**Kick-off: palletizing cobot with lift column**

Small food and household-goods packers still stack cartons by hand at the end of the line. We sell them packing-line equipment from our catalogue, and they want a station that arrives complete: a six-axis palletizing cobot on a lift column, with gripper, infeed conveyor and control cabinet. We plan 150 a year.

**Work**
- Cartons up to 20 kg, from 400 × 300 × 200 to 500 × 330 × 300 mm (length, width, height), six a minute over two shifts.
- One pallet on each side, up to 1,200 × 1,200 mm and 150 mm high. Stacks reach 1,800 mm above the floor, pallet included, and every corner must be served.
- Cartons come from the customer's line on rollers whose tops are 585 mm above the floor. They arrive unaligned.

**Room and mass**
- At most 800 mm between the two pallets, and 3 m overall length with the conveyor.
- At most 500 kg. The floor takes four M16 anchors.

**Supply and surroundings**
- 230 V single phase, 3 kW in all. Compressed air at 6 bar.
- Dry indoor halls with cardboard dust.
- Some customers fit their own tool, so the arm ends in an ISO 9409-1-50-4-M6 flange.

**People**
- Staff change pallets beside the machine. The site supplies a scanner or light curtain for the arm's working area, and we must accept its signal.
- A hand under any descending part of the lift must not be pressed with more than 140 N, the ISO/TS 15066 limit.
- If mains or air fails, neither the arm nor the carton may drop.
- One person must be able to free someone who is trapped, without mains power.

Processes and suppliers are open. Please show me the arm's geometry and the lift's stroke first, because the rest hangs on them.

---

**The far corner sets arm and stroke**

The base is 700 mm wide and a pallet stands against its side and its front beam. A 400 × 300 carton in the far rear corner then has its centre 1,400 mm sideways and 453 mm back from J1, a radius of 1,471 mm. The tool runs 160 mm beside the arm's plane through J1, so the arm must span 1,463 mm in that plane.

With links of 770 and 830 mm the arm spans 1,600 mm. That leaves √(1,600² − 1,463²) = 648 mm of height, up or down, between shoulder and wrist. The wrist axis is 403 mm above the carton's top.

- Bottom layer: the carton's top is at 350 mm and the wrist at 753, so the shoulder may be no higher than 1,401 mm.
- Top layer: a 300 mm carton carried over finished neighbours has its top at 2,100 mm and the wrist at 2,503, so the shoulder must reach 1,855 mm.

The lift therefore needs at least 454 mm. I give it 600, with the shoulder travelling from 1,296 to 1,896 mm. A longer arm with less stroke loses: 100 mm more adds 20 Nm on J2 from the carton alone, and J2 has only 6 Nm left with arm and tool stretched level.

**Links side by side**

Links in one plane need forks at the joints and cannot fold past each other. I set the upper arm 200 mm to one side of J1 and bring the forearm 174 mm back, so J3 can bend 160° each way. J5 pitches the tool and J6 turns it, which keeps a carton level and square. J4 rolls the forearm and adds sideways tilt.

**Three joint sizes for six axes**

Each size serves two axes, so each is made 300 times a year. All have a 160:1 strain wave gear, taken at 80% efficiency.

| Axes | Motor | Rated / peak at joint | Static load with arm and tool stretched level, load at the cups (estimate) |
|---|---|---|---|
| J1, J2 | 6 Nm | 768 / 1,147 Nm | J2: 762 Nm, stretched level |
| J3, J4 | 3.2 Nm | 409 / 800 Nm | J3: 375 Nm |
| J5, J6 | 0.95 Nm | 121 / 229 Nm | J5: 99 Nm |

J1 carries no weight about its axis. It turns roughly 100 kg m² at full stretch, and 120°/s in 0.5 s asks 420 Nm. J4 turns against little, but the carton alone bends its bearing with 20 × 9.81 × 0.75 = 147 Nm, so it takes the middle size.

A closed, uncooled motor holds about 16 kPa of shear at its air gap. For the large one, 16 kPa × π/2 × 79.3² × 39 mm³ gives 6.2 Nm, just over its rating. The small one gives 0.73 Nm, or 94 Nm at the joint. Palletizing asks an estimated 50 Nm on average.

**A joint that goes in from one end**

One bore in the housing (155 mm on the large size) centres bearing case, circular spline and motor case. Sixteen long screws clamp them. A crossed roller bearing takes thrust and bending in one row.

The shaft is hollow, and power and bus wires run through a tube inside it that turns with the output. Air cannot follow: 10 and 6 mm tubes do not pass the wrist's 11 mm bore, so they run outside in a 24 mm conduit.

Housings are sand-cast A356, which suits their egg shape at 300 a year, and are then machined at their seats. Caps are moulded PC-ABS with 3 mm side walls and 0.6° draft. Their grooves are blind and they lie on gaskets, to keep cardboard dust out. Highly loaded flanges and hubs are turned 7075, motor and gear cases 6061.

**Bonded arm tubes**

Cast links would need a pattern for each length. I use 6061 tube, 110 × 4 and 95 × 3 mm, bonded on turned collars over 44 mm and pinned. The upper tube is weakest where its end is bored to a 3.5 mm wall: 1,147 Nm / 30,200 mm³ = 38 MPa at J2's peak. The forearm's end, bored to 2.5 mm, sees 800 Nm / 16,400 mm³ = 49 MPa at J3's. 6061-T6 bears about 95 MPa in fatigue. The glue sees 1,147 Nm / (π × 51.5² × 44 mm³) = 3.1 MPa, and its fatigue must be tested on bonded samples. Welding would soften the tube and pull it crooked.

**Lift: the brake sits on the screw**

A belt hoist drops its load if the belt breaks. I use a 25 × 10 ball screw, driven 2:1 by a 750 W servo motor: 3,000 / 2 × 10 mm is 250 mm/s, with 2,600 N rated. About 120 kg hangs on it, or 1,180 N. That back-drives the screw with 1.7 Nm, and a 5 Nm brake on the screw itself holds it without the belt.

Freed brakes only let the lift sink, so the screw ends above its brake in a 10 mm hexagon, 61 mm under a 30 mm hole in the cover. A ratchet spanner raises the lift from there without mains, where mast and conduit would leave a crank no room to turn. A magnetic lid shuts the hole, and while it is off a switch beside the hole keeps the drives off. The spanner, with socket and 75 mm extension, comes with the station and is kept at the console.

The mast is a 6063 extrusion with milled rail seats and screw ports in its section. Four size 25 carriages sit 180 mm apart in height. J2's 762 Nm and the screw's offset pull, 1,180 N × 0.135 m = 159 Nm, load each with about 921 / 0.18 / 2 = 2.6 kN. The column is welded from laser-cut S235, too inexact for rails, so its sides are milled at the carriages, four milled bridges set the width, and shims are ground to the remaining gap.

**A hand under the lift plate**

Fully down, the plate stops 3 mm above the cabinet. A bellows would foul the carriages and bridges just below the cover. A pressure-sensitive edge 12 mm high runs under the plate's rim and sinks into a shallow well.

The last 310 mm of descent is held to 30 mm/s. The edge then still hangs 301 mm over the cover, which leaves room for a head; a zone of 150 mm would begin with 141 mm left. Reaction takes 30 ms, or 0.9 mm, and braking at 500 mm/s² another 0.9 mm. With a factor of 1.2 that is 2.2 mm, within the edge's 4 mm of overtravel under 100 N.

**Gripping from above**

Side clamps need gaps between cartons, so I use suction: two extruded beams with 24 cups each, each beam with its own ejector. A cup has 962 mm² of effective area. At 40 kPa one beam holds 24 × 38.5 = 924 N against a 196 N carton. Non-return valves shut the beams if air fails.

**An infeed that squares the carton**

Straight rollers would need a pusher. Rollers skewed by 15° drive each carton into the corner between side guide and stop bar, where a sensor reports it. The bed is 370 mm wide between its walls. Frame and covers are 304: legs and braces of sawn tube, the rest mostly laser-cut and bent sheet. The frame is welded and the covers are screwed on.

**Base, cabinet and supply**

The base is a 10 mm deck on 60 × 120 × 4 mm joists, welded and powder-coated. The cabinet is bent 1.5 mm sheet with filtered vents. The arm gets 48 V at up to 40 A, 1.9 kW. With lift, conveyor and controls the sum comes close to 3 kW before losses, so the controller limits the drives together.

**Assembly and service**

The column is screwed to the deck, and the mast is lowered in with its screw. Carriages, bridges, shims and drive follow, then electrics and cabinet. The arm is coupled from the foot outward with radial screws under soft bands, threading the wires on the way. Caps go on once the boards are wired. Three screws open a joint to its board, and a side door opens the cabinet once the pallet on that side is away: the door is 503 mm wide, and the pallet stands 186 mm from it.

**Check against the brief**

- 20 kg: met by static estimate with the tool plumb, as at work: the carton then hangs 403 mm nearer, which loads J2 with at most 762 − 79 = 683 of its 768 Nm. With arm and tool stretched level J2 has only 6 Nm of continuous reserve, which is within the estimate's error, and a carton whose centre lies 100 mm beyond the cups takes 20 Nm. That overloads it, so the controller must bar this pose.
- Six a minute: to be tested. Two J1 swings of up to 150° take about 3.5 s of the 10 s. The lift can stay at layer height.
- Two shifts: to be tested for motor heat; the life of gears and flexing leads at this pace is still to be worked out. The wrist's 121 Nm is for short spells only.
- Pallet corners and 1,800 mm stack: met in reach, but only with the pallet against the base. About 15 mm away from it, a 300 mm carton no longer clears the top layer at the far corner. A carton's top can reach 2,141 mm at the far corner, and the bottom layer needs a span of 1,560 of 1,600 mm. Paths close to the column must be tried.
- Carton width 330 mm: met, in 370 mm. Unaligned arrival: missed in part. A 500 × 330 mm carton has 40 mm of side room and no longer fits once it is turned by 5°, when it is 372 mm across. The bed must be 600 mm wide, as this carton's diagonal is 599 mm, and 300 mm longer, with rollers skewed by 25°: the carton then runs 670 mm on it and moves 670 × tan 25° = 312 mm sideways, where it has up to 270 to cross. Rollers, chains, drive and legs have to be laid out anew for this, and squaring must then be tested. Roller tops at 585 mm: met.
- 800 mm between pallets: met, 700 mm. 3 m length: met, 2.57 m, or 2.87 m with the longer bed.
- 500 kg: estimated at 445 kg without the changes asked for here, to be weighed with them.
- M16 anchors: met in size, with an 18 mm hole in each of four brackets; the pull on them when the arm stops hard has yet to be calculated. Tool flange: met, four M6 on a 50 mm circle round a 31.5 mm pilot. Scanner input: met, by a socket wired to the safety relay in two channels.
- 3 kW at 230 V: to be tested, since it rests on the controller's limit. Air at 6 bar: met; the ejectors are rated at 5.
- Dust: to be tested.
- 140 N on a hand: missed in places. The edge covers the plate's rim, but the vacuum switch, two elbows and the arm's plug stand outside it and end 31 to 51 mm above the cover. The conduit hangs lower still. These places rely on the site's scanner. A second pressure-sensitive edge must run under these parts, which end high enough for it to need no well, and the conduit must be clipped up over it. Both have to be laid out so that the spanner's hole behind the plate stays free, and how hard the conduit's free loop presses a hand must be measured.
- Loss of mains: met at standstill, to be tested at speed. The brakes hold 1,280, 960 and 240 Nm at the joints, above every static load, and a bistable valve keeps the vacuum on. Braking from full speed puts an estimated 1,060 Nm on J2's gear, close to its peak. Every brake grips harder than its gear's peak of 1,147, 800 or 229 Nm, so what reaches each gear must be worked out before release, and a weaker brake fitted where it is too much.
- Loss of air: how long porous card stays gripped is to be tested. The controller sets the carton down once the vacuum switch reports a falling vacuum, and the grip must outlast that. After a power cut that stops the compressor too, someone must let the carton down with the pendant, and the grip must last that long as well.
- Freeing a person: to be tested. A battery-fed pendant releases one chosen axis at a time, but a loaded axis then sinks slowly. For someone under the lift plate the ratchet spanner drives the lift up, 10 mm a turn. With both lift brakes freed by the pendant, each pull asks 1,180 N × 10 mm / 2π / 0.9 = 2.1 Nm, or 14 N on a 150 mm handle; the pendant's button must be let go before the spanner swings back, or the lift sinks. With the lift at its top the spanner can't raise the arm any further, and whether J1, freed by the pendant, can then be pushed aside by hand must be tried. With the lift low, the conduit's loop hangs over the lid and has to be pushed aside first, which must be tried too.

The arm joints have no hard stops, so their range depends on encoders and software. Neither limits a joint that the pendant has freed, so stops must be built in before release. The slow zone takes 10 s, a carton's whole cycle, each time the lift comes fully down, so the test of six a minute must run over whole pallets, changes included.

The model that follows lacks the wider infeed, the second edge, the clipped-up conduit, the joints' stops and the spanner. Next:

1. Build in the second edge and the joints' stops, clip up the conduit and give the spanner its place at the console, work out what the brakes put on the gears, then try the cures for a pressed hand or head, lost air and a trapped person. They hold up the release.
2. Redraw the infeed. It holds up the release too, as the station must arrive complete.

design.py (build123d, millimetres) builds the pieces and their assembly, and ends with product, the parts list, where each made piece names the folder of its shop programs. Its other words: bodies: what moves as one, the first standing still; joins: how the copies of a body hold; joints: a tree, each at 0 in the pose drawn; stops: copies that meet at the end of a range; couples: gears, screws, belts and cables; cables: drawn only; order: each copy with the way it comes from, and how far; show: about six seconds of the product at work; stands: false if it is held, hung or bolted down; mounted: what a wall, door or bench holds; carries: the load of its use; yearly: how many are made in a year; spec: the ratings, loads, sizes and flows of such a product; drives: what moves each axis; tools: tool points with their payload; tolerances: datums, sizes and fits that matter, by piece. Part 1 of 6:

FILE: design.py
"""Carton palletizer: a six-axis cobot on a lift column, with its cabinet, base, vacuum gripper and infeed conveyor."""

import functools
import math
from collections import defaultdict
from dataclasses import dataclass, replace

from build123d import *


# ---- Arm
UPPER_ARM, FOREARM = 770, 830
SWING, LEAN, DROOP = -2.6, 17.3, 27  # J1; the upper arm from upright; the forearm below level
SHOULDER_Z = 1296
UPPER_TUBE, UPPER_WALL, FORE_TUBE, FORE_WALL = 110, 4, 95, 3
COLLAR_NECK = 22
WRIST_NECK = 16  # it keeps the forearm's tube within the lathe's length
COLLAR_PILOT, COLLAR_WALL, GLUE_GAP, LINK_PIN = 44, 4, 0.1, (6, 8)  # a collar is bonded into its tube and clocked by two pins
TUBE_SKIM = 0.5  # bored out of a tube's wall at each end
SEAM, BAND_T, SLIP, PRESS = 1, 1, 0.04, 0.02  # running gap at a joint; the band over its screws; play of a pilot; interference of a dowel
BAND_GRIP = 0.3  # a band is stretched on by 3 %; it is drawn as it sits, this far into its land
CAP_SLANT, CAP_ROOF, CAP_DRAFT, CAP_WALL = 10, 5, 0.6, 3
NOSE_R, BLEND, BAND_SHORT = 2, 8, 0.5  # the lower edge of a housing's nose; the blend round its branch; by so much a band ends short of its socket's floor
GROOVE, GROOVED_WALL = 2.4, 4.2  # the grooves of a cap are blind, so the joint is closed
BALL_W, WAVE_W, SEAL_W, TAIL_W, FLANGE_T, SHIELD_T, BOARD_T = 7, 2, 4, 4, 12, 10, 1.6
TIES, SPACERS, BRAKE_SCREWS, SPLINE_LAND = 16, 4, 3, 10
TUBE_SEAT, TUBE_PITCH, ENCODER_T, RING_NUT_T = 12, 1, 3, 4  # the cable tube's seat in the flange, and what sits on its other end
RING_NIP = (0.1, 0.15)  # the seats of a crossed roller bearing's inner and outer ring are so much shorter than the rings, which are up to 0.075 and 0.1 under width
HUB_DOWELS, BRAKE_LEAD_D, RING_RELIEF = 2, 2, 9
SPIGOT_POSITION, DOWEL_POSITION = 0.03, 0.02  # the zones for spigot and socket between J1 and J2, and for their dowel's holes
HUB_PIN_PLAY = 0.2  # round the hub's pins in flange and flexspline: the pilot centres these, and the screws carry the torque
SINK, SINK_R, SINK_BOLTS, SINK_ARCH, SINK_COVE = (16, 60), 2, 51, (20, 6), 49  # the heat bridge under a board's switches: plan, screws, the way for the phase wires, the cove round the brake
THERMAL_PAD = (10, 41, 1, 0.8)  # depth, width, thickness free and squeezed


@dataclass(frozen=True)
class Joint:
    """One size of joint. z runs from the output seam to the cap, the branch points to +x. All but the skin is"""

    name: str
    r: float  # skin: radius of the neck, then the nose with its corners
    nose: float
    corner: float
    spread: float
    step: float  # where the nose begins
    top: float
    parting: float  # the cap's seam on the branch side
    axis: float  # the branch: its axis, length and radius
    reach: float
    branch: float
    wall: float
    edge: float
    grooves: tuple  # count, pitch, width
    cap_screw: int
    spigot: float  # coupling: diameter, length, ledge of the socket, screws, dowel
    spigot_l: float
    ledge: float
    radial: tuple  # count, thread, length
    dowel: int
    seat: float  # gear: outside as in its catalogue, bolt circle as ordered
    tie_circle: float
    tie: tuple  # thread, length, height of the head's seat
    roller: tuple  # crossed roller bearing as in its catalogue: bore, outside, width
    abutment: tuple  # the shoulders that its inner and its outer ring ask for
    lips: tuple  # of its case in front of it, of hub and gear case behind it
    hub_dowel: int
    spline: tuple  # circular spline, from and to
    cup: float
    boss: tuple  # flexspline boss: diameter, height, bolt circle
    output: tuple  # count, thread, length
    washer: tuple  # under those screws, ISO 7092: bore, outside, thickness
    web: float
    recess: float
    pilot: float
    tube: tuple  # cable tube: diameter, wall, thread
    tail: tuple  # its bearing beside the encoders: number, outside
    tube_seal: tuple  # outside, width
    ball: tuple  # rotor bearings: number, bore, outside
    stub: float
    flat: float
    circlip: tuple  # DIN 471: the groove's diameter and width, the ring's thickness and band
    stator: tuple  # outside, bore, length
    case: float
    brake: tuple  # diameter, height, thread, screw length
    floor: float  # the casting: the floor of its hollow, and its bolting ring
    ring_t: float
    board_bore: float
    wire: float  # over the insulation: a 48 V wire of 6 or 2.5 mm2, and a motor's phase of 6, 2.5 or 0.75 mm2
    phase: float
    bus: tuple  # the bus lead that comes to it: diameter, brake release lines, and whether by the tube or the branch
    terminal: tuple  # a screw terminal on the board: the room that it takes, the height of its lug's wire, the lug's length
    inverter: tuple  # its row of switches: distance from the axis, pitch of the phases, and how far outside it their terminals stand
    cooled: bool  # by a heat bridge
    fuse: int  # amps, for the outlet to the wrist
    gear: tuple  # size, ratio
    motor: tuple  # watts, rated Nm, brake Nm; above watts / Nm it runs on to its top speed with falling torque
    rating: tuple  # at the joint: rated Nm (motor x ratio x 0.8), the gear's peak Nm, degrees a second

    roller_top = property(lambda j: j.lips[0] + j.roller[2])
    cup_z = property(lambda j: j.roller_top + j.lips[1])
    shoulder = property(lambda j: j.spline[1] + FLANGE_T)
    case_end = property(lambda j: j.shoulder + j.stator[2] + 5)
    rear_ball = property(lambda j: j.case_end - WAVE_W)
    shield_top = property(lambda j: j.case_end + SHIELD_T)
    brake_top = property(lambda j: j.shield_top + j.brake[1])
    encoder_z = property(lambda j: j.brake_top + 6)
    board_z = property(lambda j: j.encoder_z + ENCODER_T + 2)
    tube_end = property(lambda j: j.board_z + 3)
    spacer_circle = property(lambda j: (j.case + j.stator[0]) / 2)
    board_d = property(lambda j: j.spacer_circle + 9)
    rotor_seat = property(lambda j: j.ball[1] + 3)
    top_rpm = property(lambda j: round(j.rating[2] * j.gear[1] / 6))


LARGE = Joint(
    "Large", r=84, nose=114, corner=36, spread=22, step=12, top=220, parting=200, axis=96, reach=104, branch=82, wall=5, edge=7, grooves=(7, 9.5, 4.5), cap_screw=4,
    spigot=142, spigot_l=20, ledge=10, radial=(20, 6, 20), dowel=5,
    seat=155, tie_circle=142, tie=(6, 100, 6.5), roller=(90, 130, 16), abutment=(98, 118), lips=(7, 4), hub_dowel=30,
    spline=(54, 80), cup=114, boss=(72, 16, 54), output=(8, 12, 50), washer=(13, 20, 2), web=8, recess=104, pilot=38, tube=(25, 3, 22), tail=(6705, 32), tube_seal=(32, 4),
    ball=(6808, 40, 52), stub=38, flat=1.5, circlip=(36, 1.85, 1.75, 4.2), stator=(116, 80, 48), case=128, brake=(96, 19, 4, 20), floor=32, ring_t=16,
    board_bore=32, wire=5, phase=5, bus=(4, 6, "tube"), terminal=(13.2, 9, 18), inverter=(54, 13.5, 12.5), cooled=True, fuse=0,
    gear=(45, 160), motor=(1500, 6, 8), rating=(768, 1147, 120))
MEDIUM = Joint(
    "Medium", r=71, nose=96, corner=30, spread=19, step=16, top=190, parting=172, axis=80, reach=94, branch=69, wall=5, edge=6, grooves=(7, 8, 4), cap_screw=4,
    spigot=120, spigot_l=18, ledge=8, radial=(10, 5, 16), dowel=4,
    seat=135, tie_circle=120, tie=(5, 80, 5.5), roller=(70, 100, 13), abutment=(78, 91), lips=(4, 4), hub_dowel=24,
    spline=(42, 62), cup=102, boss=(64, 13, 50), output=(8, 10, 40), washer=(10.5, 18, 1.6), web=7, recess=86, pilot=29, tube=(20, 2.5, 18), tail=(6704, 27), tube_seal=(26, 4),
    ball=(6807, 35, 47), stub=33, flat=1.2, circlip=(31.3, 1.6, 1.5, 3.7), stator=(92, 65, 40), case=104, brake=(80, 19, 4, 20), floor=28, ring_t=14,
    board_bore=26, wire=5, phase=3.5, bus=(3.5, 4, "branch"), terminal=(13.2, 9, 15), inverter=(46, 13.5, 12.5), cooled=True, fuse=20,
    gear=(40, 160), motor=(800, 3.2, 6), rating=(409, 800, 120))
SMALL = Joint(
    "Small", r=46.5, nose=64, corner=19, spread=14, step=15, top=152, parting=139, axis=72, reach=62, branch=45, wall=4, edge=4, grooves=(4, 6.5, 3), cap_screw=3,
    spigot=76, spigot_l=14, ledge=7, radial=(8, 4, 12), dowel=3,
    seat=85, tie_circle=76, tie=(3, 60, 3), roller=(45, 70, 10), abutment=(51, 61), lips=(4, 3), hub_dowel=18,
    spline=(30, 44), cup=62, boss=(40, 9, 30), output=(8, 6, 30), washer=(6.4, 11, 1.6), web=5, recess=48, pilot=21, tube=(15, 2, 14), tail=(6702, 21), tube_seal=(21, 3),
    ball=(6805, 25, 37), stub=24, flat=0.6, circlip=(22.9, 1.3, 1.2, 3), stator=(56, 38, 30), case=67, brake=(54, 14, 3, 16), floor=22, ring_t=10,
    board_bore=19, wire=3.5, phase=2, bus=(3, 2, "branch"), terminal=(10.2, 8, 12), inverter=(23, 10.5, 9), cooled=False, fuse=0,
    gear=(25, 160), motor=(300, 0.95, 1.5), rating=(121, 229, 180))
FOOT_W, FOOT_T, FOOT_R, FOOT_BOLTS, FOOT_INLET_Z = 176, 26, 20, 140, 47
FOOT_DOWEL, FOOT_DOWELS, FOOT_SLOT, SOCKET_THREAD, SPOT_FACE = 8, 160, 2, 24, (32, 2)  # one dowel stands in a hole, the other in a slot of this travel
CONDUIT, HOLDER_RISE, STRAP_W, STRAP_T = 24, 40, 20, 0.8
UPPER_HOLDERS, FORE_HOLDERS, HOLDER_TURN = (202, 567), (192, 670), 12
HOLDER_BOLT = (15, 34)  # through a holder's neck: its height over the tube, and the length of its boss

# ---- Tool; the flange is ISO 9409-1-50-4-M6
TOOL_L, TOOL_D, TOOL_CIRCLE, TOOL_PILOT = 52, 63, 50, 31.5
ROD_D, ROD_L, ROD_FLANGE_T, ROD_PILOT_L, ROD_ROOT = 28, 175, 8, 4, 4
ROD_NECK, CLIP_Z, CLIP_H, CLIP_D, TIE_W = 26, (107, 55), (26, 22), 33, 4.8  # each clip sits in a neck of the rod
TOOL_PLATE, TOOL_BOLTS = (200, 130, 10), (156, 92)
MODULE_W, MODULE_H, MODULE_L, MODULE_TOP, MODULE_FLOOR, MODULE_SIDE = 120, 46, 300, 4, 5, 3
MODULE_RIB, MODULE_WEB, GASKET_SET = (11, 13), 3, 0.8  # a rib under each row of bolts; the floor between the rows of cups; a gasket as squeezed
END_T, END_R, GASKET_T, PORT_INSET = 11, 5, 1, (7, 11)
CUP_D, CUP_H, CUP_PITCH, CUP_COLUMNS, CUP_ROWS = 39, 48, 40, 3, 8
G18, G18_PITCH, G38, G38_PITCH = 9.728, 0.907, 16.662, 1.337  # ISO 228 pipe threads
EJECTOR_PORT, PROBE_PORT, END_HOLES = (0, 138), (6, 118), (-33, 8, 29)
STUD_L, O_RING, MANIFOLD_D = 10, (12, 2), 22  # a G1/8 fitting's thread; the seal round the ejector's inlet
EJECTOR_EARS, EAR_T, EAR_STOP, INLET_GAP = 95, 5, 8, 0.2  # the screws that hold an ejector to its end plate, and the stops round them; the room over its inlet

# ---- Base
BASE_W, BEAM_W, BEAM_FRONT, BEAM_REAR, BASE_REAR = 700, 1280, -793, -547, 791
DECK_Z, DECK_T, SKIRT_T = 145, 10, 5
JOIST, JOIST_X, CROSS_Y = (60, 120, 4), 220, (-150, 245)
PAD, PAD_Z, BRACKET, BRACKET_BOLTS = (80, 66, 12), 50, (80, 58, 74, 6), (46, 24)

# ---- Lift
STROKE, MAST, MAST_WALL, MAST_PORTS = 600, 150, 5, (90, 128)
LIFT_PLATE, LIFT_PLATE_Z, LIFT_PLATE_T, LIFT_PLATE_R = (212, -228, 104), 1089, 15, 4
EDGE_W, EDGE_H = 8, 12  # the safety edge under the plate's rim
EDGE_LEAD_AT, EDGE_SLEEVE, EDGE_LANE = (-42, -210), 7, (2, -14)  # where its lead rises into the valve box, the sleeve round that, and its place in the cable pipe
SLOW_ZONE = 310  # the lift comes down this last part of its stroke at a monitored 30 mm/s; it begins while a head still fits under the safety edge
SOLE_Z, SOLE_T, COLUMN_FOOT_T, TIE_T, TIE_TOP = 185, 15, 15, 6, 780
COLUMN_T, SKIM, SKIM_Z = 9.5, 0.25, 800  # a column side where it is milled, what is taken off each face, and from what height
SHIM_T, SHIM_STOCK = 2.5, 0.25  # the shims inside the left column side, and what is ground off each face of their blanks
RAIL_L, RAIL_PITCH, RAIL_HOLES, RAIL_W, RAIL_H, GUIDE_H = 880, 60, 15, 23, 22, 40  # size 25 profile rail
RAIL_SEAT, RAIL_PAD, MAST_GAP = 13, (32, 2), 4  # the wall under a rail; the pad that its seat is milled from
CARRIAGE, CARRIAGE_BOLTS, CARRIAGE_Z, BRIDGE, BRIDGE_R, BRIDGE_BOLTS = (48, 84), 35, (850, 1030), (70, 12), 2, 40
COLUMN_FRONT, COLUMN_REAR, COLUMN_TOP, DRIVE_T = -90, 175, 1075, 12
SCREW_Y, SCREW_D, LEAD, BELT_SPAN, BELT_W, PULLEY_TEETH, BELT_PITCH = 135, 25, 10, 116, 15, (48, 24), 5
NUT_H, BUFFER_T, BELT_TAKE_UP, HARD_STOP, OVERRUN = 60, 10, 3, 30, 1.5
SUPPORT_W, SUPPORT_D, JOURNAL, FK20, FF20, SCREW_NUT = 68, 57, 20, (22, 30), (11, 9), (30, 11)  # end supports FK20 and FF20: flange and spigot; their lock nut M20x1
HANGER_L, POST_L, PULLEY_W, PULLEY_HUB = 25, 40, 18, 10  # the sleeves under the drive plate, and those under the brake's plate
BRAKE_PLATE, SCREW_BRAKE = (128, 84, 6), (86, 30, 72, 15)  # the brake on the ball screw: diameter, height, bolt circle, bore
SPANNER_HEX, SPANNER_HOLE, SPANNER_LID = (10, 9), 30, (76, 42, 8, 4)  # the ball screw's upper end, across flats and length; the hole over it in the top cover; its lid and the lid's rim
HOOD, HOOD_WALL, WASHER_T = (92, 94, 299, 38), 2, 2  # the belt guard: width, front, rear, height
CABLE_PIPE, CABLE_PIPE_AT, CABLE_PIPE_Z, ARM_CABLE = (40, 2), (-45, -165), 330, 14
AIR_LINE, PROBE_LINE, LEAD_D = 10, 6, 4
BOX, BOX_FRONT, BOX_WALL, BOX_FLOOR_T, BOX_PORTS = (164, 58, 138), -232, 3, 6, (150, 44)

# ---- Cabinet
CABINET_W, FRONT, REAR, TOP, SHEET = 328, -291, 790, 1086, 1.5
SEAMS, COVER_REAR, SLOPE_Y, SLOPE_Z, CORNER_R = (-92, 126), 235, 530, 835, 20
LIP, LEDGE, PANEL_GAP = 22, 52, 1
WELL_GAP, WELL_DEPTH = 3, 11  # the well that the safety edge sinks into: its gap round the lift plate, too narrow for a finger, and its floor under the cover's face
LIP_SCREWS = {"front": (-250, -108), "middle": (-77, 111), "rear": (141, 450, 730)}
COVER_SCREWS = {"front": (-157,), "middle": (-72, 106), "rear": (211,)}
COVER_SCREW_X = 121
DOOR, DOOR_GAP, DOOR_LIP = (237, 740, 205, 960), 2, 12.5  # front and rear edge, bottom, top
DOOR_SEAL, CAM_RAMP = (10, 6, 4), (7, 2.5)  # the seal's width, and its thickness free and squeezed; a cam's lead-in
HINGE_Z, HINGE, LOCK_Y, LOCK_Z = (288, 866), (30, 60, 6), 708, (257, 667)
VENT, VENT_AT, VENT_HOLE, FAN_BOLTS, OUTLET_Z = 148, (320, 972), 116, 105, 290
LAMP_AT, SCREEN, SCREEN_S, BUTTON_S = (110, 397), (290, 215), 135, 300
SOCKET_X, LONG_SOCKET_Z, SHORT_SOCKET_Z, MAINS_Z = 107, (470, 416), (358, 311, 263), 190
AIR_Y, AIR_Z, AIR_PITCH, AIR_INLET = -330, 515, 60, (82, 530)
PANEL_Y, PANEL_TOP, PANEL_T, STANDOFF_L, STANDOFF_Z, DIN_Z = (310, 770), 830, 2.5, 20, (490, 815), 700

# ---- Conveyor
BED_LEFT, BED_RIGHT, BED_FRONT, BED_REAR = -183, 275, -1706, -800
BED_LOW, BED_TOP, BED_T, COVER_W = 497, 627, 2, (58, 30)
ROLLER_D, ROLLER_Z, ROLLER_PITCH, ROLLER_SKEW, ROLLERS, ROLLER_FIRST = 38, 566, 78, 15, 10, -836
SHORT_ENDS, SPROCKET_D, SPROCKET_AT, CHAIN = (50, 105), 33.5, 16, (5, 6)  # 05B chain on 15 teeth
LEG, LEG_WALL, LEG_Y, LEG_LOW, BRACE_Z, STOP_BAR = 50, 2, (-850, -1595), 110, 230, 30
LEG_PLATE_T, SENSOR_Y, SENSOR_Z = 20, -855, 688
GUIDE_TOP, CONTROL, GUARD = 678, (-992, -1195, 325, 130), (-1263, -1475, 30)  # control box: rear, front, bottom, depth; chain guard: rear, front, depth
NIP, FOOT_PAD_T, COVER_SCREWS_EACH, AXLE_WASHER_T = 3, 4, 7, 1.6
RAIL_END_Z, SPARE_HOLE = 517, (-895, 515)  # the lower seam of the plates that close the rails; an open hole in the left rail
SPROCKET_HOLE, CHAIN_TAKE_UP, BASE_TIE = 48, 5, (100, 75, 4)  # the tie to the base: width, lower edge, thickness
DRIVEN, GEARMOTOR_Z = 6, 397

# ---- Standard threads and heads
PITCH = {3: 0.5, 4: 0.7, 5: 0.8, 6: 1, 8: 1.25, 10: 1.5, 12: 1.75, 16: 2, 24: 1.5}
CLEAR = {3: 3.4, 4: 4.5, 5: 5.5, 6: 6.6, 8: 9, 10: 11, 12: 13.5}
CORE = {3: 2.5, 4: 3.3, 5: 4.2, 6: 5, 8: 6.8, 10: 8.5, 12: 10.2, 16: 14, 24: 22.5, G18: 8.8}
HEAD = {3: 5.5, 4: 7, 5: 8.5, 6: 10, 8: 13, 10: 16, 12: 18}
KEY = {3: 2.5, 4: 3, 5: 4, 6: 5, 8: 6, 10: 8, 12: 10}
BUTTON = {3: (5.7, 1.65), 4: (7.6, 2.2), 5: (9.5, 2.75), 6: (10.5, 3.3)}
NUT = {4: (7, 3.2), 5: (8, 4.7), 6: (10, 5.2), 12: (18, 6), 16: (24, 8), 20: (30, 10), 22: (34, 11)}
CLINCH, STUD_FOOT = {4: (5.4, 7.9), 5: (6.4, 8.7)}, 0.8  # a clinch nut's shank and body; the flange of a weld stud
CAP, SUNK, ROUND, HEX = "ISO4762", "ISO10642", "ISO7380", "ISO4017"
X, Y, Z = Vector(1, 0, 0), Vector(0, 1, 0), Vector(0, 0, 1)
UP, DOWN = (Align.CENTER, Align.CENTER, Align.MIN), (Align.CENTER, Align.CENTER, Align.MAX)
CUT, HERE = Mode.SUBTRACT, Location()


# ================================================================ Features that many pieces share

def sin(angle):
    return math.sin(math.radians(angle))


def cos(angle):
    return math.cos(math.radians(angle))


def tan(angle):
    return math.tan(math.radians(angle))


def polar(r, angle, z=0):
    return Vector(r * cos(angle), r * sin(angle), z)


def aim(point, way=Z):
    """A place whose z points along way: out of a hole, toward a screw's head."""
    return Plane(point, z_dir=way).location


def circle_of(count, d, z, way=Z, start=0):
    return [aim(polar(d / 2, start + k * 360 / count, z), way) for k in range(count)]


def corners(w, h, z=0, way=Z, x=0, y=0):
    return [aim((x + a * w / 2, y + b * h / 2, z), way) for a in (-1, 1) for b in (-1, 1)]


def raised(places, height):
    return [place * Pos(0, 0, height) for place in places]


FEATURES, features = {}, []


def piece(make):
    """Builds a piece once, and keeps its turned section, its folds and its machined holes for the shop."""
    @functools.cache
    @functools.wraps(make)
    def built(*size):
        features.clear()
        part = make(*size)
        FEATURES[make.__name__, size] = list(features)
        return part
    return built


def block(x0, x1, y0, y1, z0, z1, mode=Mode.ADD, r=0):
    with BuildSketch(Plane.XY.offset(min(z0, z1))) as plan:
        with Locations(((x0 + x1) / 2, (y0 + y1) / 2)):
            RectangleRounded(abs(x1 - x0), abs(y1 - y0), r) if r else Rectangle(abs(x1 - x0), abs(y1 - y0))
    extrude(plan.sketch, abs(z1 - z0), mode=mode)


def barrel(d, z0, z1, places=(Location(),), mode=Mode.ADD):
    with Locations(*raised(places, min(z0, z1))):
        Cylinder(d / 2, abs(z1 - z0), align=UP, mode=mode)


def holes(places, d, depth):
    barrel(d, -depth, 0, places, CUT)


def slots(places, d, travel, depth, milled=False):
    """Long holes, along the y of each place."""
    features.extend([{"slots": (places, d, travel, depth)}] * milled)
    for place in places:
        with BuildSketch(Plane(place)) as slot:
            SlotCenterToCenter(travel, d, rotation=90)
        extrude(slot.sketch, -depth, mode=CUT)


def hexagon(across, z0, z1, mode=Mode.ADD):
    with BuildSketch(Plane.XY.offset(z0)) as plan:
        RegularPolygon(across / 2, 6, major_radius=False)
    extrude(plan.sketch, z1 - z0, mode=mode)


def chamfered(points):
    """A closed outline; a third number at a corner is its chamfer."""
    out = []
    for before, at, after in zip(points[-1:] + points[:-1], points, points[1:] + points[:1]):
        corner = Vector(at[:2])
        cuts = [corner + (Vector(p[:2]) - corner).normalized() * at[2] for p in (before, after)] if len(at) > 2 else [corner]
        out += [(round(p.X, 4), round(p.Y, 4)) for p in cuts]
    return out


def outline(points, plane=Plane.XY, holes=()):
    """A sketch from corners; a third number at a corner is its radius."""
    with BuildSketch(plane) as plan:
        for loop, mode in [(points, Mode.ADD), *((hole, CUT) for hole in holes)]:
            area = sum(a[0] * b[1] - a[1] * b[0] for a, b in zip(loop, loop[1:] + loop[:1]))
            Polygon(*[p[:2] for p in loop[::1 if area > 0 else -1]], align=None, mode=mode)
        for p in points:
            if len(p) > 2 and p[2]:
                fillet(plan.vertices().sort_by_distance(p[:2])[0], p[2])
    return plan.sketch


def turned(points, place=Location(), mode=Mode.ADD):
    """Revolves a half section (radius, z, chamfer) about the z of place."""
    section = chamfered(points)
    features.append({"section": section})
    revolve(outline(section, Plane(place * Plane.XZ.location)), Axis.Z.located(place), mode=mode)


def sleeve(d, bore, z0, z1, edge=0):
    broken = (edge,) if edge else ()
    turned([(r, z, *broken) for r, z in ((bore / 2, z0), (d / 2, z0), (d / 2, z1), (bore / 2, z1))])


def folded(points, t, radius, plane, start, end):
    """Bent sheet: points follow one face, the metal lies to their left, and the section runs from start to end along the plane's normal."""
    features.append({"fold": (points, t, radius, plane)})
    line = [Vector(p) for p in points]
    ways = [(b - a).normalized() for a, b in zip(line, line[1:])]
    lefts = [Z.cross(way) for way in ways]
    near, far = [tuple(line[0])[:2]], [tuple(line[0] + lefts[0] * t)[:2]]
    for corner, a, b in zip(line[1:], lefts, lefts[1:]):
        outer = a.cross(b).Z > 0
        near.append((corner.X, corner.Y, radius + t * outer))
        far.append((*tuple(corner + (a + b) * (t / (1 + a.dot(b))))[:2], radius + t * (not outer)))
    near.append(tuple(line[-1])[:2])
    far.append(tuple(line[-1] + lefts[-1] * t)[:2])
    extrude(outline(near + far[::-1], plane.offset(start)), end - start, dir=plane.z_dir)


def drilled(places, d, depth, blind=False, **more):
    """Machined holes; depth is that of the full diameter."""
    features.append({"places": places, "d": d, "depth": depth, "blind": blind, **more})
    holes(places, d, depth)
    if blind:
        with Locations(*raised(places, -depth)):
            Cone(0, d / 2, 0.3 * d, align=DOWN, mode=CUT)


def tapped(places, thread, depth, blind=False):
    pitch = PITCH.get(thread, G18_PITCH)
    drilled(places, CORE[thread], depth + 2 * pitch * blind, blind, tap=thread, pitch=pitch, tap_depth=depth)
    holes(places, thread, depth)


def reamed(places, d, depth, blind=True, over=0):
    drilled(places, d - 0.2, depth + 0.5 * blind, blind, ream=round(d + over, 2), ream_depth=depth)
    holes(places, d + over, depth)


def countersunk(places, thread, depth, extra=0):
    rim = 2.24 * thread + 2 * extra
    drilled(places, CLEAR[thread], depth, countersink=rim)
    with Locations(*places):
        Cone(CLEAR[thread] / 2, rim / 2, (rim - CLEAR[thread]) / 2, align=DOWN, mode=CUT)


def counterbored(places, thread, seat, depth):
    holes(places, HEAD[thread] + 1, seat)
    holes(places, CLEAR[thread], depth)


def stock_tube(w, h, wall, length):
    with BuildPart() as tube:
        block(-w / 2, w / 2, -h / 2, h / 2, 0, length, r=2 * wall)
        block(wall - w / 2, w / 2 - wall, wall - h / 2, h / 2 - wall, 0, length, CUT, r=wall)
    return tube.part


def plain_ring(d, bore, z0, z1, edge=0):
    with BuildPart() as ring:
        sleeve(d, bore, z0, z1, edge)
    return ring.part


def port(x, y, d):
    """A screw port of an extrusion, before it is drilled."""
    return [(x + d / 2 * cos(a), y + d / 2 * sin(a)) for a in range(0, 360, 45)]


def quartered(points):
    """An outline that is symmetric about both axes, from its first quarter."""
    half = points + [(-x, y) for x, y in points[::-1]]
    return half + [(-x, -y) for x, y in half]


def loop_round(wheels, t, width):
    """A closed belt or chain round wheels (x, y, radius), listed anticlockwise."""
    with BuildPart() as loop:
        for grow, mode in ((t, Mode.ADD), (0, CUT)):
            sides = [math.degrees(math.atan2(b[1] - a[1], b[0] - a[0]) - math.acos((a[2] - b[2]) / math.dist(a[:2], b[:2]))) for a, b in zip(wheels, wheels[1:] + wheels[:1])]
            with BuildSketch() as plan:
                with BuildLine():
                    for k, side in enumerate(sides):
                        a, b = wheels[k], wheels[(k + 1) % len(wheels)]
                        CenterArc(a[:2], a[2] + grow, sides[k - 1], (side - sides[k - 1]) % 360)
                        Line(Vector(a[:2]) + polar(a[2] + grow, side), Vector(b[:2]) + polar(b[2] + grow, side))
                make_face()
            extrude(plan.sketch, width / 2, both=True, mode=mode)
    return loop.part


# ================================================================ Fasteners

@piece
def make_screw(standard, d, length):
    with BuildPart() as screw:
        tip = [(0, -length), (d / 2, -length, min(0.12 * d, 0.6))]
        if standard == CAP:
            turned([*tip, (d / 2, 0), (HEAD[d] / 2, 0), (HEAD[d] / 2, d, 0.08 * d), (0, d)])
            hexagon(KEY[d], 0.45 * d, d, CUT)
        elif standard == SUNK:
            turned([*tip, (d / 2, -0.62 * d), (1.12 * d, 0), (0, 0)])
            hexagon(0.64 * d, -0.4 * d, 0, CUT)
        elif standard == ROUND:
            r, h = BUTTON[d][0] / 2, BUTTON[d][1]
            turned([*tip, (d / 2, 0), (r, 0), (r, 0.15 * h), (0.8 * r, 0.65 * h), (0.48 * r, h), (0, h)])
            hexagon(0.62 * d, 0.3 * h, h, CUT)
        else:
            turned([*tip, (d / 2, 0), (0, 0)])
            hexagon(HEAD[d], 0, 0.665 * d)
    return screw.part


@piece
def make_nut(d):
    with BuildPart() as nut:
        hexagon(NUT[d][0], 0, NUT[d][1])
        barrel(d, 0, NUT[d][1], mode=CUT)
    return nut.part


@piece
def make_lock_nut():
    return make_nut(16)


@piece
def make_clinch_nut(d):
    shank, body = (size / 2 for size in CLINCH[d])
    with BuildPart() as nut:
        turned([(d / 2, -0.9), (shank, -0.9), (shank, 0), (body, 0), (body, 2), (d / 2, 2)])
    return nut.part


@piece
def make_rivet_nut():
    return plain_ring(6, 4, -11, 0)  # without the fold that setting raises behind the wall


@piece
def make_set_screw(d, length):
    with BuildPart() as screw:
        turned([(0, -length), (d / 2, -length, 0.12 * d), (d / 2, 0), (0, 0)])
        hexagon(d / 2, -0.6 * d, 0, CUT)
    return screw.part


@piece
def make_dowel(d, length):
    with BuildPart() as dowel:
        turned([(0, 0), (d / 2, 0, 0.3), (d / 2, length, 0.3), (0, length)])
    return dowel.part


@piece
def make_wide_washer():
    return plain_ring(15, 5.3, 0, WASHER_T)


@piece
def make_axle_washer():
    return plain_ring(12, 6.4, 0, AXLE_WASHER_T)


@piece
def make_earth_stud():
    with BuildPart() as stud:
        turned([(0, 0), (6, 0), (6, STUD_FOOT), (2, STUD_FOOT), (2, 10, 0.4), (0, 10)])
    return stud.part


# ================================================================ Joints

def egg(j, inset=0, z=0):
    """A housing's section: round on the branch side, drawn out to a blunt nose on the other."""
    flank_r, nose_r = 3 * j.r, 1.3 * j.r
    nose_c = Vector(nose_r - j.nose, 0)
    corner_c = nose_c + Vector(-math.sqrt((nose_r - j.corner) ** 2 - j.spread ** 2), j.spread)
    a, b, c = flank_r - j.r, flank_r - j.corner, corner_c.length
    flank_c = polar(a, math.degrees(math.atan2(corner_c.Y, corner_c.X) + math.acos((a * a + c * c - b * b) / (2 * a * c))))
    first, second, third = (math.degrees(math.atan2(v.Y, v.X)) for v in (-flank_c, corner_c - flank_c, corner_c - nose_c))
    with BuildSketch(Plane.XY.offset(z)) as section:
        with BuildLine():
            CenterArc((0, 0), j.r - inset, -first, 2 * first)
            CenterArc(nose_c, nose_r - inset, third, 360 - 2 * third)
            for side in (1, -1):
                CenterArc((flank_c.X, side * flank_c.Y), flank_r - inset, side * first, side * (second - first))
                CenterArc((corner_c.X, side * corner_c.Y), j.corner - inset, side * second, side * (third - second))
        make_face()
    return section.sketch


def parting(j, lift=0):
    """The slanted seam between housing and cap."""
    return Plane((j.r, 0, j.parting + lift), x_dir=(cos(CAP_SLANT), 0, sin(CAP_SLANT)), z_dir=(-sin(CAP_SLANT), 0, cos(CAP_SLANT)))


def cap_rim(j):
    """The cap's own rim lies on its gasket."""
    return parting(j, GASKET_SET / cos(CAP_SLANT))


def cap_places(j):
    """The cap's screws where they cross the seam: one over the branch, one in each corner of the nose."""
    inset = j.cap_screw + 2.5
    corner = Vector(j.corner + 2.5 - j.nose, j.spread) + polar(j.corner - inset, 140)
    return [Pos(x, y, j.parting - (j.r - x) * tan(CAP_SLANT)) for x, y in ((j.r - inset, 0), (corner.X, corner.Y), (corner.X, -corner.Y))]


def cap_screw_length(j, place):
    return 2 * j.cap_screw + 4 if place.position.X > 0 else 5 * ((j.top - j.edge + j.cap_screw - place.position.Z) // 5)


def branch_of(j):
    """The coupling at the end of a housing's branch; its z is the next joint's."""
    return Plane((j.reach, 0, j.axis), x_dir=Y, z_dir=X).location


def radial_places(j, r):
    return [aim(polar(r, k * 360 / j.radial[0], -(j.spigot_l + SEAM) / 2), polar(1, k * 360 / j.radial[0])) for k in range(j.radial[0])]


def dowel_place(j, way=Z):
    return aim(polar((j.spigot - j.ledge) / 2, 180 / j.radial[0], -j.spigot_l), way)


def socket_section(j):
    """From the land of the band, over the mouth, to the floor of a coupling's socket."""
    land = j.branch - BAND_T
    return [(land, -j.spigot_l), (land, -SEAM), (j.spigot / 2, -SEAM, 0.8), (j.spigot / 2, -j.spigot_l)]


def socket_holes(j, place=Location()):
    land = j.branch - BAND_T
    countersunk([place * p for p in radial_places(j, land)], j.radial[1], land - j.spigot / 2 + 0.5, extra=0.4)
    reamed([place * dowel_place(j)], j.dowel, j.dowel + 0.5, over=PRESS)


def spigot_holes(j):
    inside = j.radial[2] - (j.branch - BAND_T - j.spigot / 2)
    tapped(radial_places(j, (j.spigot - SLIP) / 2), j.radial[1], inside + 2, blind=True)
    reamed([dowel_place(j, -Z)], j.dowel, j.dowel + 0.5, over=-PRESS)


def tie_places(j, z, way=-Z):
    return circle_of(TIES, j.tie_circle, z, way, start=180 / TIES)


def output_places(j, z, way=-Z):
    return circle_of(j.output[0], j.boss[2], z, way)


def hub_dowel_places(j, z, way=Z):
    """Pins through the bearing's hub clock the output flange and the flexspline."""
    return circle_of(HUB_DOWELS, j.boss[0] - 2 * j.dowel, z, way, start=180 / j.output[0])


def hub_dowel_z(j):
    return (j.lips[0] + j.cup_z - j.hub_dowel) / 2


def spacer_places(j, z):
    return circle_of(SPACERS, j.spacer_circle, z, start=180 / SPACERS)


def shield_places(j, z):
    return [aim(polar(j.spacer_circle / 2, angle, z)) for angle in (60, 120, 240, 300)]


SINK_X = SINK[0] / 2 - THERMAL_PAD[0]  # the heat bridge's screws, and the inner edge of its pad


def sink_place(j):
    """The heat bridge stands on the shield, under the board's switches; its x points away from the axis."""
    return Rot(0, 0, SOCKET_ANGLE["motor"]) * Pos(j.inverter[0] - SINK_X - THERMAL_PAD[0] / 2, 0, j.shield_top)


def sink_bolts(z):
    return [Pos(SINK_X, side * SINK_BOLTS / 2, z) for side in (-1, 1)]


def sink_places(j, z):
    return [sink_place(j) * p for p in sink_bolts(z - j.shield_top)] * j.cooled


def brake_places(j, z):
    return circle_of(BRAKE_SCREWS, j.brake[0] - 2 * j.brake[2] - 2, z)


@functools.cache
def housing_skin(j, stock=0, blended=True):
    """The outside of a housing; stock lengthens its three machined ends."""
    with BuildPart() as skin:
        extrude(egg(j), j.top + 2 * j.edge)
        rise = tan(15)  # the nose's underside
        turned([(0, 0), (2 * j.r, 0), (2 * j.r, j.step + j.r * rise), (j.r - 4, j.step - 4 * rise), (0, j.step - 4 * rise)], mode=CUT)
        if blended:
            fillet(skin.faces().filter_by(GeomType.CONE)[0].outer_wire().edges(), NOSE_R)
        barrel(2 * j.r - 1, 0, j.step + 6)
        barrel(2 * j.branch, -j.reach, -SEAM, [branch_of(j) * Rot(0, 0, 225)])
        if blended:
            fillet(skin.edges(Select.NEW).filter_by(GeomType.BSPLINE), BLEND)
        split(bisect_by=parting(j, stock), keep=Keep.BOTTOM)
        if stock:
            extrude([skin.faces().filter_by(axis).sort_by(axis)[0] for axis in (Axis.Z, Axis.X)], stock)
    return skin.part


def land_section(j):
    """The band's land on a branch, and its shoulder, which runs out in the blend."""
    land, shoulder = j.branch - BAND_T, BAND_SHORT - j.spigot_l
    return [(land, -SEAM), (land, shoulder), (j.branch + BLEND, shoulder)]


@functools.cache
def housing_room(j, stock=0):
    """The hollow of a housing, with the bolting ring and the cap's lugs left standing; stock narrows what is machined."""
    with BuildPart() as room:
        land = j.spline[1] - SPLINE_LAND  # one bore centres bearing, circular spline and motor
        extrude(egg(j, j.wall + 0.4, j.floor), j.top + 20 - j.floor)
        inner = j.branch - j.wall - 1
        behind = -j.spigot_l - 2 * j.dowel - 4
        turned([(0, -j.reach), (inner, -j.reach), (inner, behind - 6), (j.spigot / 2 - j.ledge, behind), (j.spigot / 2 - j.ledge, 20), (0, 20)], branch_of(j))
        turned([(j.case / 2 + 1.5, land), (j.r - 1, land), (j.r - 1, j.shoulder + j.ring_t), (j.case / 2 + 1.5, j.shoulder + j.ring_t)], mode=CUT)
        if j is LARGE:  # the ring's edge gives way to the leads, which pass between it and the next joint's screw heads
            edge = j.shoulder + j.ring_t
            extrude(outline([(j.r - RING_RELIEF - 1, edge + 1), (j.r + 1, edge - RING_RELIEF - 1), (j.r + 1, edge + 1)], Plane.XZ), 3 * RING_RELIEF, both=True)
        barrel(j.seat - 2 * stock, -20, j.shoulder - stock)
        for place in cap_places(j):
            lug = j.cap_screw + 2
            turned([(0, -4 * j.cap_screw - 12), (lug, -4 * j.cap_screw - 4), (lug, 60), (0, 60)], place, CUT)
    return room.part


@piece
def make_housing(j):
    skin, room = housing_skin(j), housing_room(j)
    features.clear()
    with BuildPart() as housing:
        add(skin)
        add(room, mode=CUT)
        turned([(0, 0), (j.seat / 2 + 0.8, 0), (j.seat / 2, 0.8), (0, 0.8)], mode=CUT)
        land, mouth = land_section(j)[1:], j.spigot / 2
        turned([(0, -j.spigot_l), (mouth, -j.spigot_l), (mouth, -SEAM - 0.8), (mouth + 0.8, -SEAM), (0, -SEAM)], branch_of(j), CUT)
        turned([*land, (land[-1][0], 0), (land[0][0], 0)], branch_of(j), CUT)
        socket_holes(j, branch_of(j))
        tapped(tie_places(j, j.shoulder), j.tie[0], j.ring_t)
        tapped(raised(cap_places(j), 0.5), j.cap_screw, 2 * j.cap_screw + 2.5, blind=True)
    return housing.part


def roof_of(j):
    return Plane((0, 0, j.top), x_dir=(cos(CAP_ROOF), 0, -sin(CAP_ROOF)), z_dir=(sin(CAP_ROOF), 0, cos(CAP_ROOF)))


def cap_dome(j, wall, edge):
    """The cap's outside, or its hollow: drafted sides under a roof that falls toward the branch."""
    low = j.parting - (j.r + j.nose) * tan(CAP_SLANT) - 1
    with BuildPart() as dome:
        extrude(egg(j, wall, low), j.top - wall - low, taper=CAP_DRAFT)
        split(bisect_by=roof_of(j).offset(-wall * GROOVED_WALL / CAP_WALL), keep=Keep.BOTTOM)
        fillet([e for e in dome.edges() if e.bounding_box().min.Z > low + 1 and e.geom_type != GeomType.LINE], edge)
    return dome.part


@functools.cache
def cap_skin(j):
    """The cap as the mould's cavity shapes it, with its grooves and screw holes."""
    dome, (count, pitch, width), depth = cap_dome(j, 0, j.edge), j.grooves, 1 + GROOVE
    with BuildPart() as skin:
        add(dome)
        split(bisect_by=cap_rim(j), keep=Keep.TOP)
        for k in range(count):
            x, _, z = (roof_of(j).location * Pos(0.1 * j.r + k * pitch, 0, 1)).position
            slot = [(x - width / 2 - 0.1, z), (x + width / 2 + 0.1, z), (x + width / 2, z - depth), (x - width / 2, z - depth)]
            extrude(outline(slot, Plane.XZ), j.r + 1, both=True, mode=CUT)
        for place in cap_places(j):
            seat, head, shank = cap_screw_length(j, place) - 2 * j.cap_screw, HEAD[j.cap_screw] / 2 + 0.3, CLEAR[j.cap_screw] / 2
            turned([(0, -3), (shank, -3), (shank + (seat + 3) * tan(CAP_DRAFT), seat), (head, seat), (head + 40 * tan(CAP_DRAFT), seat + 40), (0, seat + 40)], place, CUT)
    return skin.part


@piece
def make_cap(j):
    skin, dome = cap_skin(j), cap_dome(j, CAP_WALL, j.edge - CAP_WALL)
    with BuildPart() as room:
        add(dome)
        for place in cap_places(j):
            boss = j.cap_screw + 1.5
            turned([(0, -5), (boss, -5), (boss + 65 * tan(CAP_DRAFT), 60), (0, 60)], place, CUT)
    with BuildPart() as cap:
        add(skin)
        add(room.part, mode=CUT)
    return cap.part


def cap_gasket_place(j):
    return parting(j).location * Pos(-j.r, 0)

@piece
def make_cap_gasket(j):
    """It follows the housing's rim, which the slant makes longer, and goes round each screw."""
    rim = replace(j, nose=(j.r + j.nose) / cos(CAP_SLANT) - j.r)
    lugs = [Pos((cap_gasket_place(j).inverse() * place).position) for place in cap_places(j)]
    with BuildPart() as room:
        extrude(egg(rim, j.wall + 0.4), GASKET_T)
        barrel(2 * j.cap_screw + 4, 0, GASKET_T, lugs, CUT)
    with BuildPart() as gasket:
        extrude(egg(rim, 0.5), GASKET_T)
        add(room.part, mode=CUT)
        barrel(CLEAR[j.cap_screw] + 0.5, 0, GASKET_T, lugs, CUT)
    return gasket.part


@piece
def make_band(j):
    """Soft ring over a coupling's screws."""
    return plain_ring(2 * j.branch, 2 * (j.branch - BAND_T - BAND_GRIP), BAND_SHORT - j.spigot_l, -SEAM)


def tube_r(j):
    """Ground to slide through its bearing and its seal."""
    return j.tube[0] / 2 - 0.01


def tube_bore(j):
    return j.tube[0] - 2 * j.tube[1]


@piece
def make_output_flange(j):
    """Its face nips the bearing's inner ring before it is drawn up to the hub; its pilot runs through the hub and centres the flexspline."""
    spigot, boss, face, pilot, seat = (j.spigot - SLIP) / 2, j.abutment[1] / 2 - 1, j.abutment[0] / 2, (j.pilot - PRESS) / 2, j.tube[0] / 2 + 0.02
    low, end, bore, washers, floor = j.lips[0], j.cup_z + 4, tube_bore(j) / 2, (j.boss[2] + j.washer[1]) / 2 + 1, j.washer[2] - j.web
    with BuildPart() as flange:
        turned([(j.recess / 2, -j.spigot_l, 0.5), (spigot, -j.spigot_l, 0.8), (spigot, -SEAM, 0.3), (boss, -SEAM), (boss, low - 1, 0.3), (face, low - 1), (face, low), (pilot, low),
                (pilot, end, 0.6), (seat, end, 0.5), (seat, end - TUBE_SEAT), (bore, end - TUBE_SEAT), (bore, floor, 0.3), (washers, floor), (washers, -j.web, 0.3), (j.recess / 2, -j.web)])
        drilled(output_places(j, low, Z), CLEAR[j.output[1]], low - floor)
        drilled(hub_dowel_places(j, low), j.dowel + HUB_PIN_PLAY, low - hub_dowel_z(j) + 1, blind=True)
        spigot_holes(j)
    return flange.part


@piece
def make_cable_tube(j):
    """Bonded in the flange; behind its bearing a ring nut clamps the output encoder against a shoulder."""
    low, r, bore, neck = j.cup_z + 4 - TUBE_SEAT, tube_r(j), tube_bore(j) / 2, j.tube[2] / 2
    with BuildPart() as tube:
        turned([(bore, low), (r, low, 0.5), (r, j.encoder_z, 0.55 * (r - neck)), (neck, j.encoder_z), (neck, j.tube_end, 0.6), (bore, j.tube_end)])
    return tube.part


@piece
def make_bearing_case(j):
    """The bearing's outer ring stands proud of it, so the ties clamp that ring."""
    rim, seat, lip, top = (j.seat - SLIP) / 2, (j.roller[1] + PRESS) / 2, j.abutment[1] / 2, j.roller_top - RING_NIP[1]
    with BuildPart() as case:
        turned([(lip, 0, 0.3), (rim, 0, 0.4), (rim, top, 0.6), (seat, top, 0.4), (seat, j.lips[0]), (lip, j.lips[0], 0.3)])
        drilled(tie_places(j, 0), CLEAR[j.tie[0]], top)
        drilled(tie_places(j, 0), HEAD[j.tie[0]] + 0.5, j.tie[2], flat=True)
    return case.part


@piece
def make_bearing_hub(j):
    """It carries the bearing's inner ring, which stands proud of it, and the flexspline on its back."""
    seat, lip, bore, low = (j.roller[0] - PRESS) / 2, j.abutment[0] / 2, j.pilot / 2, j.lips[0] + RING_NIP[0]
    with BuildPart() as hub:
        turned([(bore, low, 0.6), (seat, low, 0.6), (seat, j.roller_top), (lip, j.roller_top), (lip, j.cup_z, 0.3), (bore, j.cup_z, 0.3)])
        drilled(output_places(j, low), CLEAR[j.output[1]], j.cup_z - low)
        reamed(hub_dowel_places(j, low, -Z), j.dowel, j.cup_z - low, blind=False, over=-PRESS)
    return hub.part


@piece
def make_gear_case(j):
    """Its lip clamps the bearing's outer ring."""
    rim, lip, bore = (j.seat - SLIP) / 2, j.abutment[1] / 2, j.cup / 2 + 3
    with BuildPart() as case:
        turned([(lip, j.roller_top, 0.3), (rim, j.roller_top, 0.4), (rim, j.spline[0], 0.4), (bore, j.spline[0], 0.4), (bore, j.cup_z), (lip, j.cup_z)])
        drilled(tie_places(j, j.roller_top), CLEAR[j.tie[0]], j.spline[0] - j.roller_top)
    return case.part


@piece
def make_motor_case(j):
    front, rim, seat, lip, bore = j.spline[1], (j.seat - SLIP) / 2, (j.ball[2] + SLIP) / 2, j.ball[2] / 2 - 1.5, j.stator[0] / 2
    with BuildPart() as case:
        turned([(j.ball[1] / 2 + 5, front, 0.4), (rim, front, 0.4), (rim, j.shoulder, 0.8), (j.case / 2, j.shoulder), (j.case / 2, j.case_end, 0.4), (bore, j.case_end, 0.5),
                (bore, j.shoulder + 2), (bore - 2, j.shoulder + 2), (bore - 2, j.shoulder), (seat, j.shoulder, 0.4), (seat, j.shoulder - BALL_W), (lip, j.shoulder - BALL_W),
                (lip, front + SEAL_W), (j.ball[1] / 2 + 5, front + SEAL_W)])
        drilled(tie_places(j, front), CLEAR[j.tie[0]], FLANGE_T)
        tapped(shield_places(j, j.case_end), 3, 7.5, blind=True)
    return case.part


def lead_r(j):
    """The phase wires leave the winding along the axis, so they lie within the case while the motor goes into its housing."""
    return j.stator[0] / 2 - 1.5 - j.phase / 2


def lead_notch(j):
    """In the shield, under the motor's terminals: the radius of its floor, its width and its corners."""
    return lead_r(j) - j.phase / 2 - 1, 3 * j.phase + 3, 3


@piece
def make_shield(j):
    pilot, seat, floor, low = (j.stator[0] - SLIP - PRESS) / 2, (j.ball[2] + SLIP) / 2, j.rear_ball + BALL_W + WAVE_W, j.case_end - 2.5
    deep, wide, corner = lead_notch(j)
    with BuildPart() as shield:
        turned([(seat, low, 0.5), (pilot, low, 0.5), (pilot, j.case_end), (j.case / 2, j.case_end, 0.3), (j.case / 2, j.shield_top, 0.3),
                (seat - 2, j.shield_top, 0.3), (seat - 2, floor), (seat, floor)])
        drilled(shield_places(j, j.shield_top), CLEAR[3], SHIELD_T)
        tapped(spacer_places(j, j.shield_top), 3, SHIELD_T)
        if j.cooled:
            tapped(sink_places(j, j.shield_top), 3, j.shield_top - low)
        tapped(brake_places(j, j.shield_top), j.brake[2], j.shield_top - low)
        notch = [(deep, -wide / 2, corner), (j.case, -wide / 2), (j.case, wide / 2), (deep, wide / 2, corner)]
        extrude(outline(notch, Plane(Pos(0, 0, low) * Rot(0, 0, SOCKET_ANGLE["motor"]))), j.shield_top - low, mode=CUT)
    return shield.part


def shaft_ends(j):
    """The two stubs with flats, for the wave generator and for brake hub and encoder: end and shoulder."""
    return (j.spline[0] - 3, j.spline[1] - 1), (j.encoder_z - 0.5, j.shield_top + 1)


def tail_z(j):
    """The cable tube's bearing lies in the rotor shaft, clear of the encoder's set screw."""
    return shaft_ends(j)[1][0] - 5 - TAIL_W


def tail_r(j):
    """Ground to M6."""
    return j.tail[1] / 2 - 0.005


def wave_face(j):
    """The wave generator lies between the shaft's shoulder and a circlip here, behind the pocket of the tube's seal."""
    return j.spline[0] + 4


def encoder_screw(j):
    """Where the set screw's tip meets the flat."""
    return aim((j.stub / 2 - j.flat, 0, (j.brake_top + 1 + shaft_ends(j)[1][0]) / 2), X)


def journal_r(j):
    """Ground to k5, for the rear bearing."""
    return j.ball[1] / 2 + 0.005


def front_journal_r(j):
    """Ground to slide through the seal and the front bearing, which is bonded on it and so locates the rotor both ways"""
    return j.ball[1] / 2 - 0.01


@piece
def make_rotor_shaft(j):
    (front, wave), (rear, hub) = shaft_ends(j)
    bore, stub, bonded, journal, seat, seal = j.tube[0] / 2 + 2, j.stub / 2 - 0.015, front_journal_r(j), journal_r(j), j.rotor_seat / 2 - 0.015, j.tube_seal[0] / 2
    with BuildPart() as shaft:
        turned([(bore, front + j.tube_seal[1]), (seal, front + j.tube_seal[1]), (seal, front, 0.3), (stub, front, 0.4), (stub, wave), (bonded, wave, 0.3), (bonded, j.shoulder), (seat, j.shoulder),
                (seat, j.shoulder + 1), (seat + 2, j.shoulder + 1, 0.3), (seat + 2, j.shoulder + 5, 0.3), (seat, j.shoulder + 5), (seat, j.rear_ball, 0.4), (journal, j.rear_ball), (journal, hub, 0.3),
                (stub, hub), (stub, rear, 0.4), (tail_r(j), rear, 0.3), (tail_r(j), tail_z(j)), (bore, tail_z(j))])
        groove, low = j.circlip[0] / 2, wave_face(j) - j.circlip[1]
        turned([(groove, low), (journal, low), (journal, wave_face(j)), (groove, wave_face(j))], mode=CUT)
        for end, shoulder in shaft_ends(j):
            block(j.stub / 2 - j.flat, j.stub, -j.stub, j.stub, end, shoulder, CUT)
    return shaft.part


def flat_bore(j, z0, z1):
    with BuildSketch(Plane.XY.offset(z0)) as bore:
        Circle(j.stub / 2)
        with Locations((j.stub - j.flat + 0.02, 0)):
            Rectangle(j.stub, j.stub, mode=CUT)
    extrude(bore.sketch, z1 - z0, mode=CUT)


SOCKET_ANGLE = {"minus": 68, "tube bus": 94, "wrist": 116, "motor": 180, "brake": 243, "branch bus": 266, "plus": 292}


def board_socket(j, name):
    """Where a lead meets the drive board, or the middle of the motor's three; its x runs along the rim, its y toward the axis."""
    r = j.inverter[0] + j.inverter[2] if name == "motor" else (j.board_d - j.terminal[0]) / 2 - 2
    return Rot(0, 0, SOCKET_ANGLE[name]) * Pos(r, 0, j.board_z + BOARD_T) * Rot(0, 0, 90)


@piece
def make_drive_board(j):
    room, (_, pitch, front) = j.terminal[0] / 2 + 1, j.inverter
    with BuildPart() as board:
        sleeve(j.board_d, j.board_bore, 0, BOARD_T)
        with Locations(Pos(0, 0, -j.board_z) * board_socket(j, "motor") * Pos(0, -room)):  # a tab under the motor's terminals
            Box(2 * (pitch + room), room + front, BOARD_T, align=(Align.CENTER, Align.MIN, Align.MAX))
        holes(spacer_places(j, BOARD_T) + sink_places(j, BOARD_T), 3.2, BOARD_T)
    return board.part


SINK_H, SINK_SEAT = LARGE.board_z - LARGE.shield_top, THERMAL_PAD[1] + 1


@piece
def make_heat_bridge():
    """From the switches' vias, through a soft pad, to the shield, and so by the motor case to the housing. The board is screwed down on its two lands."""
    (w, l), (arch, arch_h) = SINK, SINK_ARCH
    with BuildPart() as bridge:
        block(-w / 2, w / 2, -l / 2, l / 2, 0, SINK_H, r=SINK_R)
        barrel(2 * SINK_COVE, 0, SINK_H, [Pos(SINK_X - SINK_COVE, 0)], CUT)
        block(-w, w, -SINK_SEAT / 2, SINK_SEAT / 2, SINK_H - THERMAL_PAD[3], SINK_H, CUT)
        block(-w, w, -arch / 2, arch / 2, 0, arch_h, CUT)
        drilled(sink_bolts(SINK_H), CLEAR[3], SINK_H)
    return bridge.part


# ---- Bought parts of a joint

@piece
def make_thermal_pad():
    depth, width, _, squeezed = THERMAL_PAD
    with BuildPart() as pad:
        block(SINK_X, SINK_X + depth, -width / 2, width / 2, SINK_H - squeezed, SINK_H)  # as it is squeezed
    return pad.part


@piece
def make_hard_washer(j):
    bore, outside, t = j.washer
    return plain_ring(outside, bore, 0, t)


@piece
def make_circlip(j):
    """Its gap lies over the shaft's flat."""
    (d, _, t, band), top = j.circlip, wave_face(j)
    eyes = [Pos((d + band) / 2, side * (band / 2 + 2)) for side in (-1, 1)]
    with BuildPart() as clip:
        barrel(d + 1.6 * band, top - t, top, [Pos(-0.2 * band, 0)])
        barrel(band + 2, top - t, top, eyes)
        barrel(d, top - t, top, mode=CUT)
        block(0, d, -1.5, 1.5, top - t, top, CUT)
        barrel(2, top - t, top, eyes, CUT)
    return clip.part


def roller_pitch(j):
    return sum(j.abutment) / 2


@piece
def make_outer_race(j):
    return plain_ring(j.roller[1], roller_pitch(j), j.lips[0], j.roller_top, 0.6)


@piece
def make_inner_race(j):
    return plain_ring(roller_pitch(j) - 0.06, j.roller[0], j.lips[0], j.roller_top, 0.6)


@piece
def make_circular_spline(j):
    with BuildPart() as spline:
        sleeve(j.seat - 0.02, j.cup + 0.2, *j.spline, 0.4)
        holes(tie_places(j, j.spline[0]), CLEAR[j.tie[0]], j.spline[1] - j.spline[0])
    return spline.part


@piece
def make_flexspline(j):
    low, boss, bore, cup = j.cup_z, j.boss[0] / 2, j.pilot / 2, j.cup / 2
    with BuildPart() as spline:
        turned([(bore, low, 0.5), (boss, low), (boss, low + 1.5), (cup, low + 1.5, 1.5), (cup, j.spline[1] - 1), (cup - 1, j.spline[1] - 1), (cup - 1, low + 2.5, 1), (boss, low + 2.5),
                (boss, low + j.boss[1]), (bore, low + j.boss[1])])
        holes(output_places(j, low), j.output[1], j.boss[1])
        holes(hub_dowel_places(j, low, -Z), j.dowel + HUB_PIN_PLAY, hub_dowel_z(j) + j.hub_dowel - low + 1)
    return spline.part


WAVE_HUB, ENCODER_HUB = 5, 11  # how far each stands out from its stub


@piece
def make_wave_generator(j):
    face, high = wave_face(j), shaft_ends(j)[0][1]
    rim, hub, middle = j.cup / 2 - 1.1, j.stub / 2 + WAVE_HUB, (face + high) / 2
    with BuildPart() as cam:
        turned([(0, face), (hub, face), (hub, middle), (0.78 * rim, middle), (0.78 * rim, face), (rim, face, 0.5), (rim, high, 0.5), (0, high)])
        flat_bore(j, face, high)
    return cam.part


@piece
def make_stator(j):
    low, high, r, bore = j.shoulder + 2, j.shoulder + 2 + j.stator[2], j.stator[0] / 2 - 0.03, j.stator[1] / 2
    with BuildPart() as stator:
        turned([(bore + 1.5, low, 1), (r, low, 0.4), (r, high - 5), (r - 1.5, high - 5), (r - 1.5, high, 1), (bore + 1.5, high, 1), (bore + 1.5, high - 5), (bore, high - 5), (bore, low + 4), (bore + 1.5, low + 4)])
    return stator.part


@piece
def make_rotor(j):
    return plain_ring(j.stator[1] - 1.4, j.rotor_seat, j.shoulder + 5, j.case_end - 7, 0.4)


def ball_ring(bore, outside, width, outer):
    """A ball bearing's ring: the balls are a ridge of the inner ring, in the groove of the outer"""
    section = (outside - bore) / 2
    r, ridge, middle, back = bore / 2 + 0.32 * section + 0.05 * outer, 0.42 * section, width / 2, (outside if outer else bore) / 2
    with BuildPart() as ring:
        turned([(back, width), (back, 0), (r, 0), (r, middle - 0.3 * width), (r + ridge, middle - 0.1 * width), (r + ridge, middle + 0.1 * width), (r, middle + 0.3 * width), (r, width)])
    return ring.part


@piece
def make_bearing_outer(j):
    return ball_ring(*j.ball[1:], BALL_W, True)


@piece
def make_bearing_inner(j):
    return ball_ring(*j.ball[1:], BALL_W, False)


@piece
def make_tail_bearing_outer(j):
    return ball_ring(j.tube[0], j.tail[1], TAIL_W, True)


@piece
def make_tail_bearing_inner(j):
    return ball_ring(j.tube[0], j.tail[1], TAIL_W, False)


@piece
def make_wave_washer(j):
    return plain_ring(j.ball[2] - 0.4, j.ball[2] - 6, 0, WAVE_W)  # the room that its waves take


def lip_seal(shaft, outside, width):
    """Its lip points to -z, toward the gear's grease."""
    r, t = shaft / 2, (outside - shaft) / 2
    with BuildPart() as seal:
        turned([(r + t + 0.1, 0), (r + t + 0.1, width), (r + 0.2 * t, width), (r - 0.2, 0.3 * width), (r - 0.2, 0.1 * width), (r + 0.28 * t, 0.1 * width), (r + 0.4 * t, 0.7 * width),
                (r + 0.72 * t, 0.7 * width), (r + 0.72 * t, 0)])
    return seal.part


@piece
def make_shaft_seal(j):
    return lip_seal(j.ball[1], j.ball[1] + 10, SEAL_W)


@piece
def make_tube_seal(j):
    """In the rotor shaft's front end; it runs on the cable tube."""
    return lip_seal(j.tube[0], *j.tube_seal)


def edge_bush(d, wall):
    """It covers the end of a tube that lies toward -z."""
    r = (d - SLIP) / 2 - wall
    with BuildPart() as bush:
        turned([(r - 1, -5), (r, -5, 0.3), (r, 0), (d / 2, 0), (d / 2, 1.5, 0.5), (r - 1, 1.5, 1)])
    return bush.part


@piece
def make_tube_bush(j):
    return edge_bush(tube_bore(j) + 1.6, 0.8)


def brake_disc_r(j):
    return j.brake[0] / 2 - 2 * j.brake[2] - 2
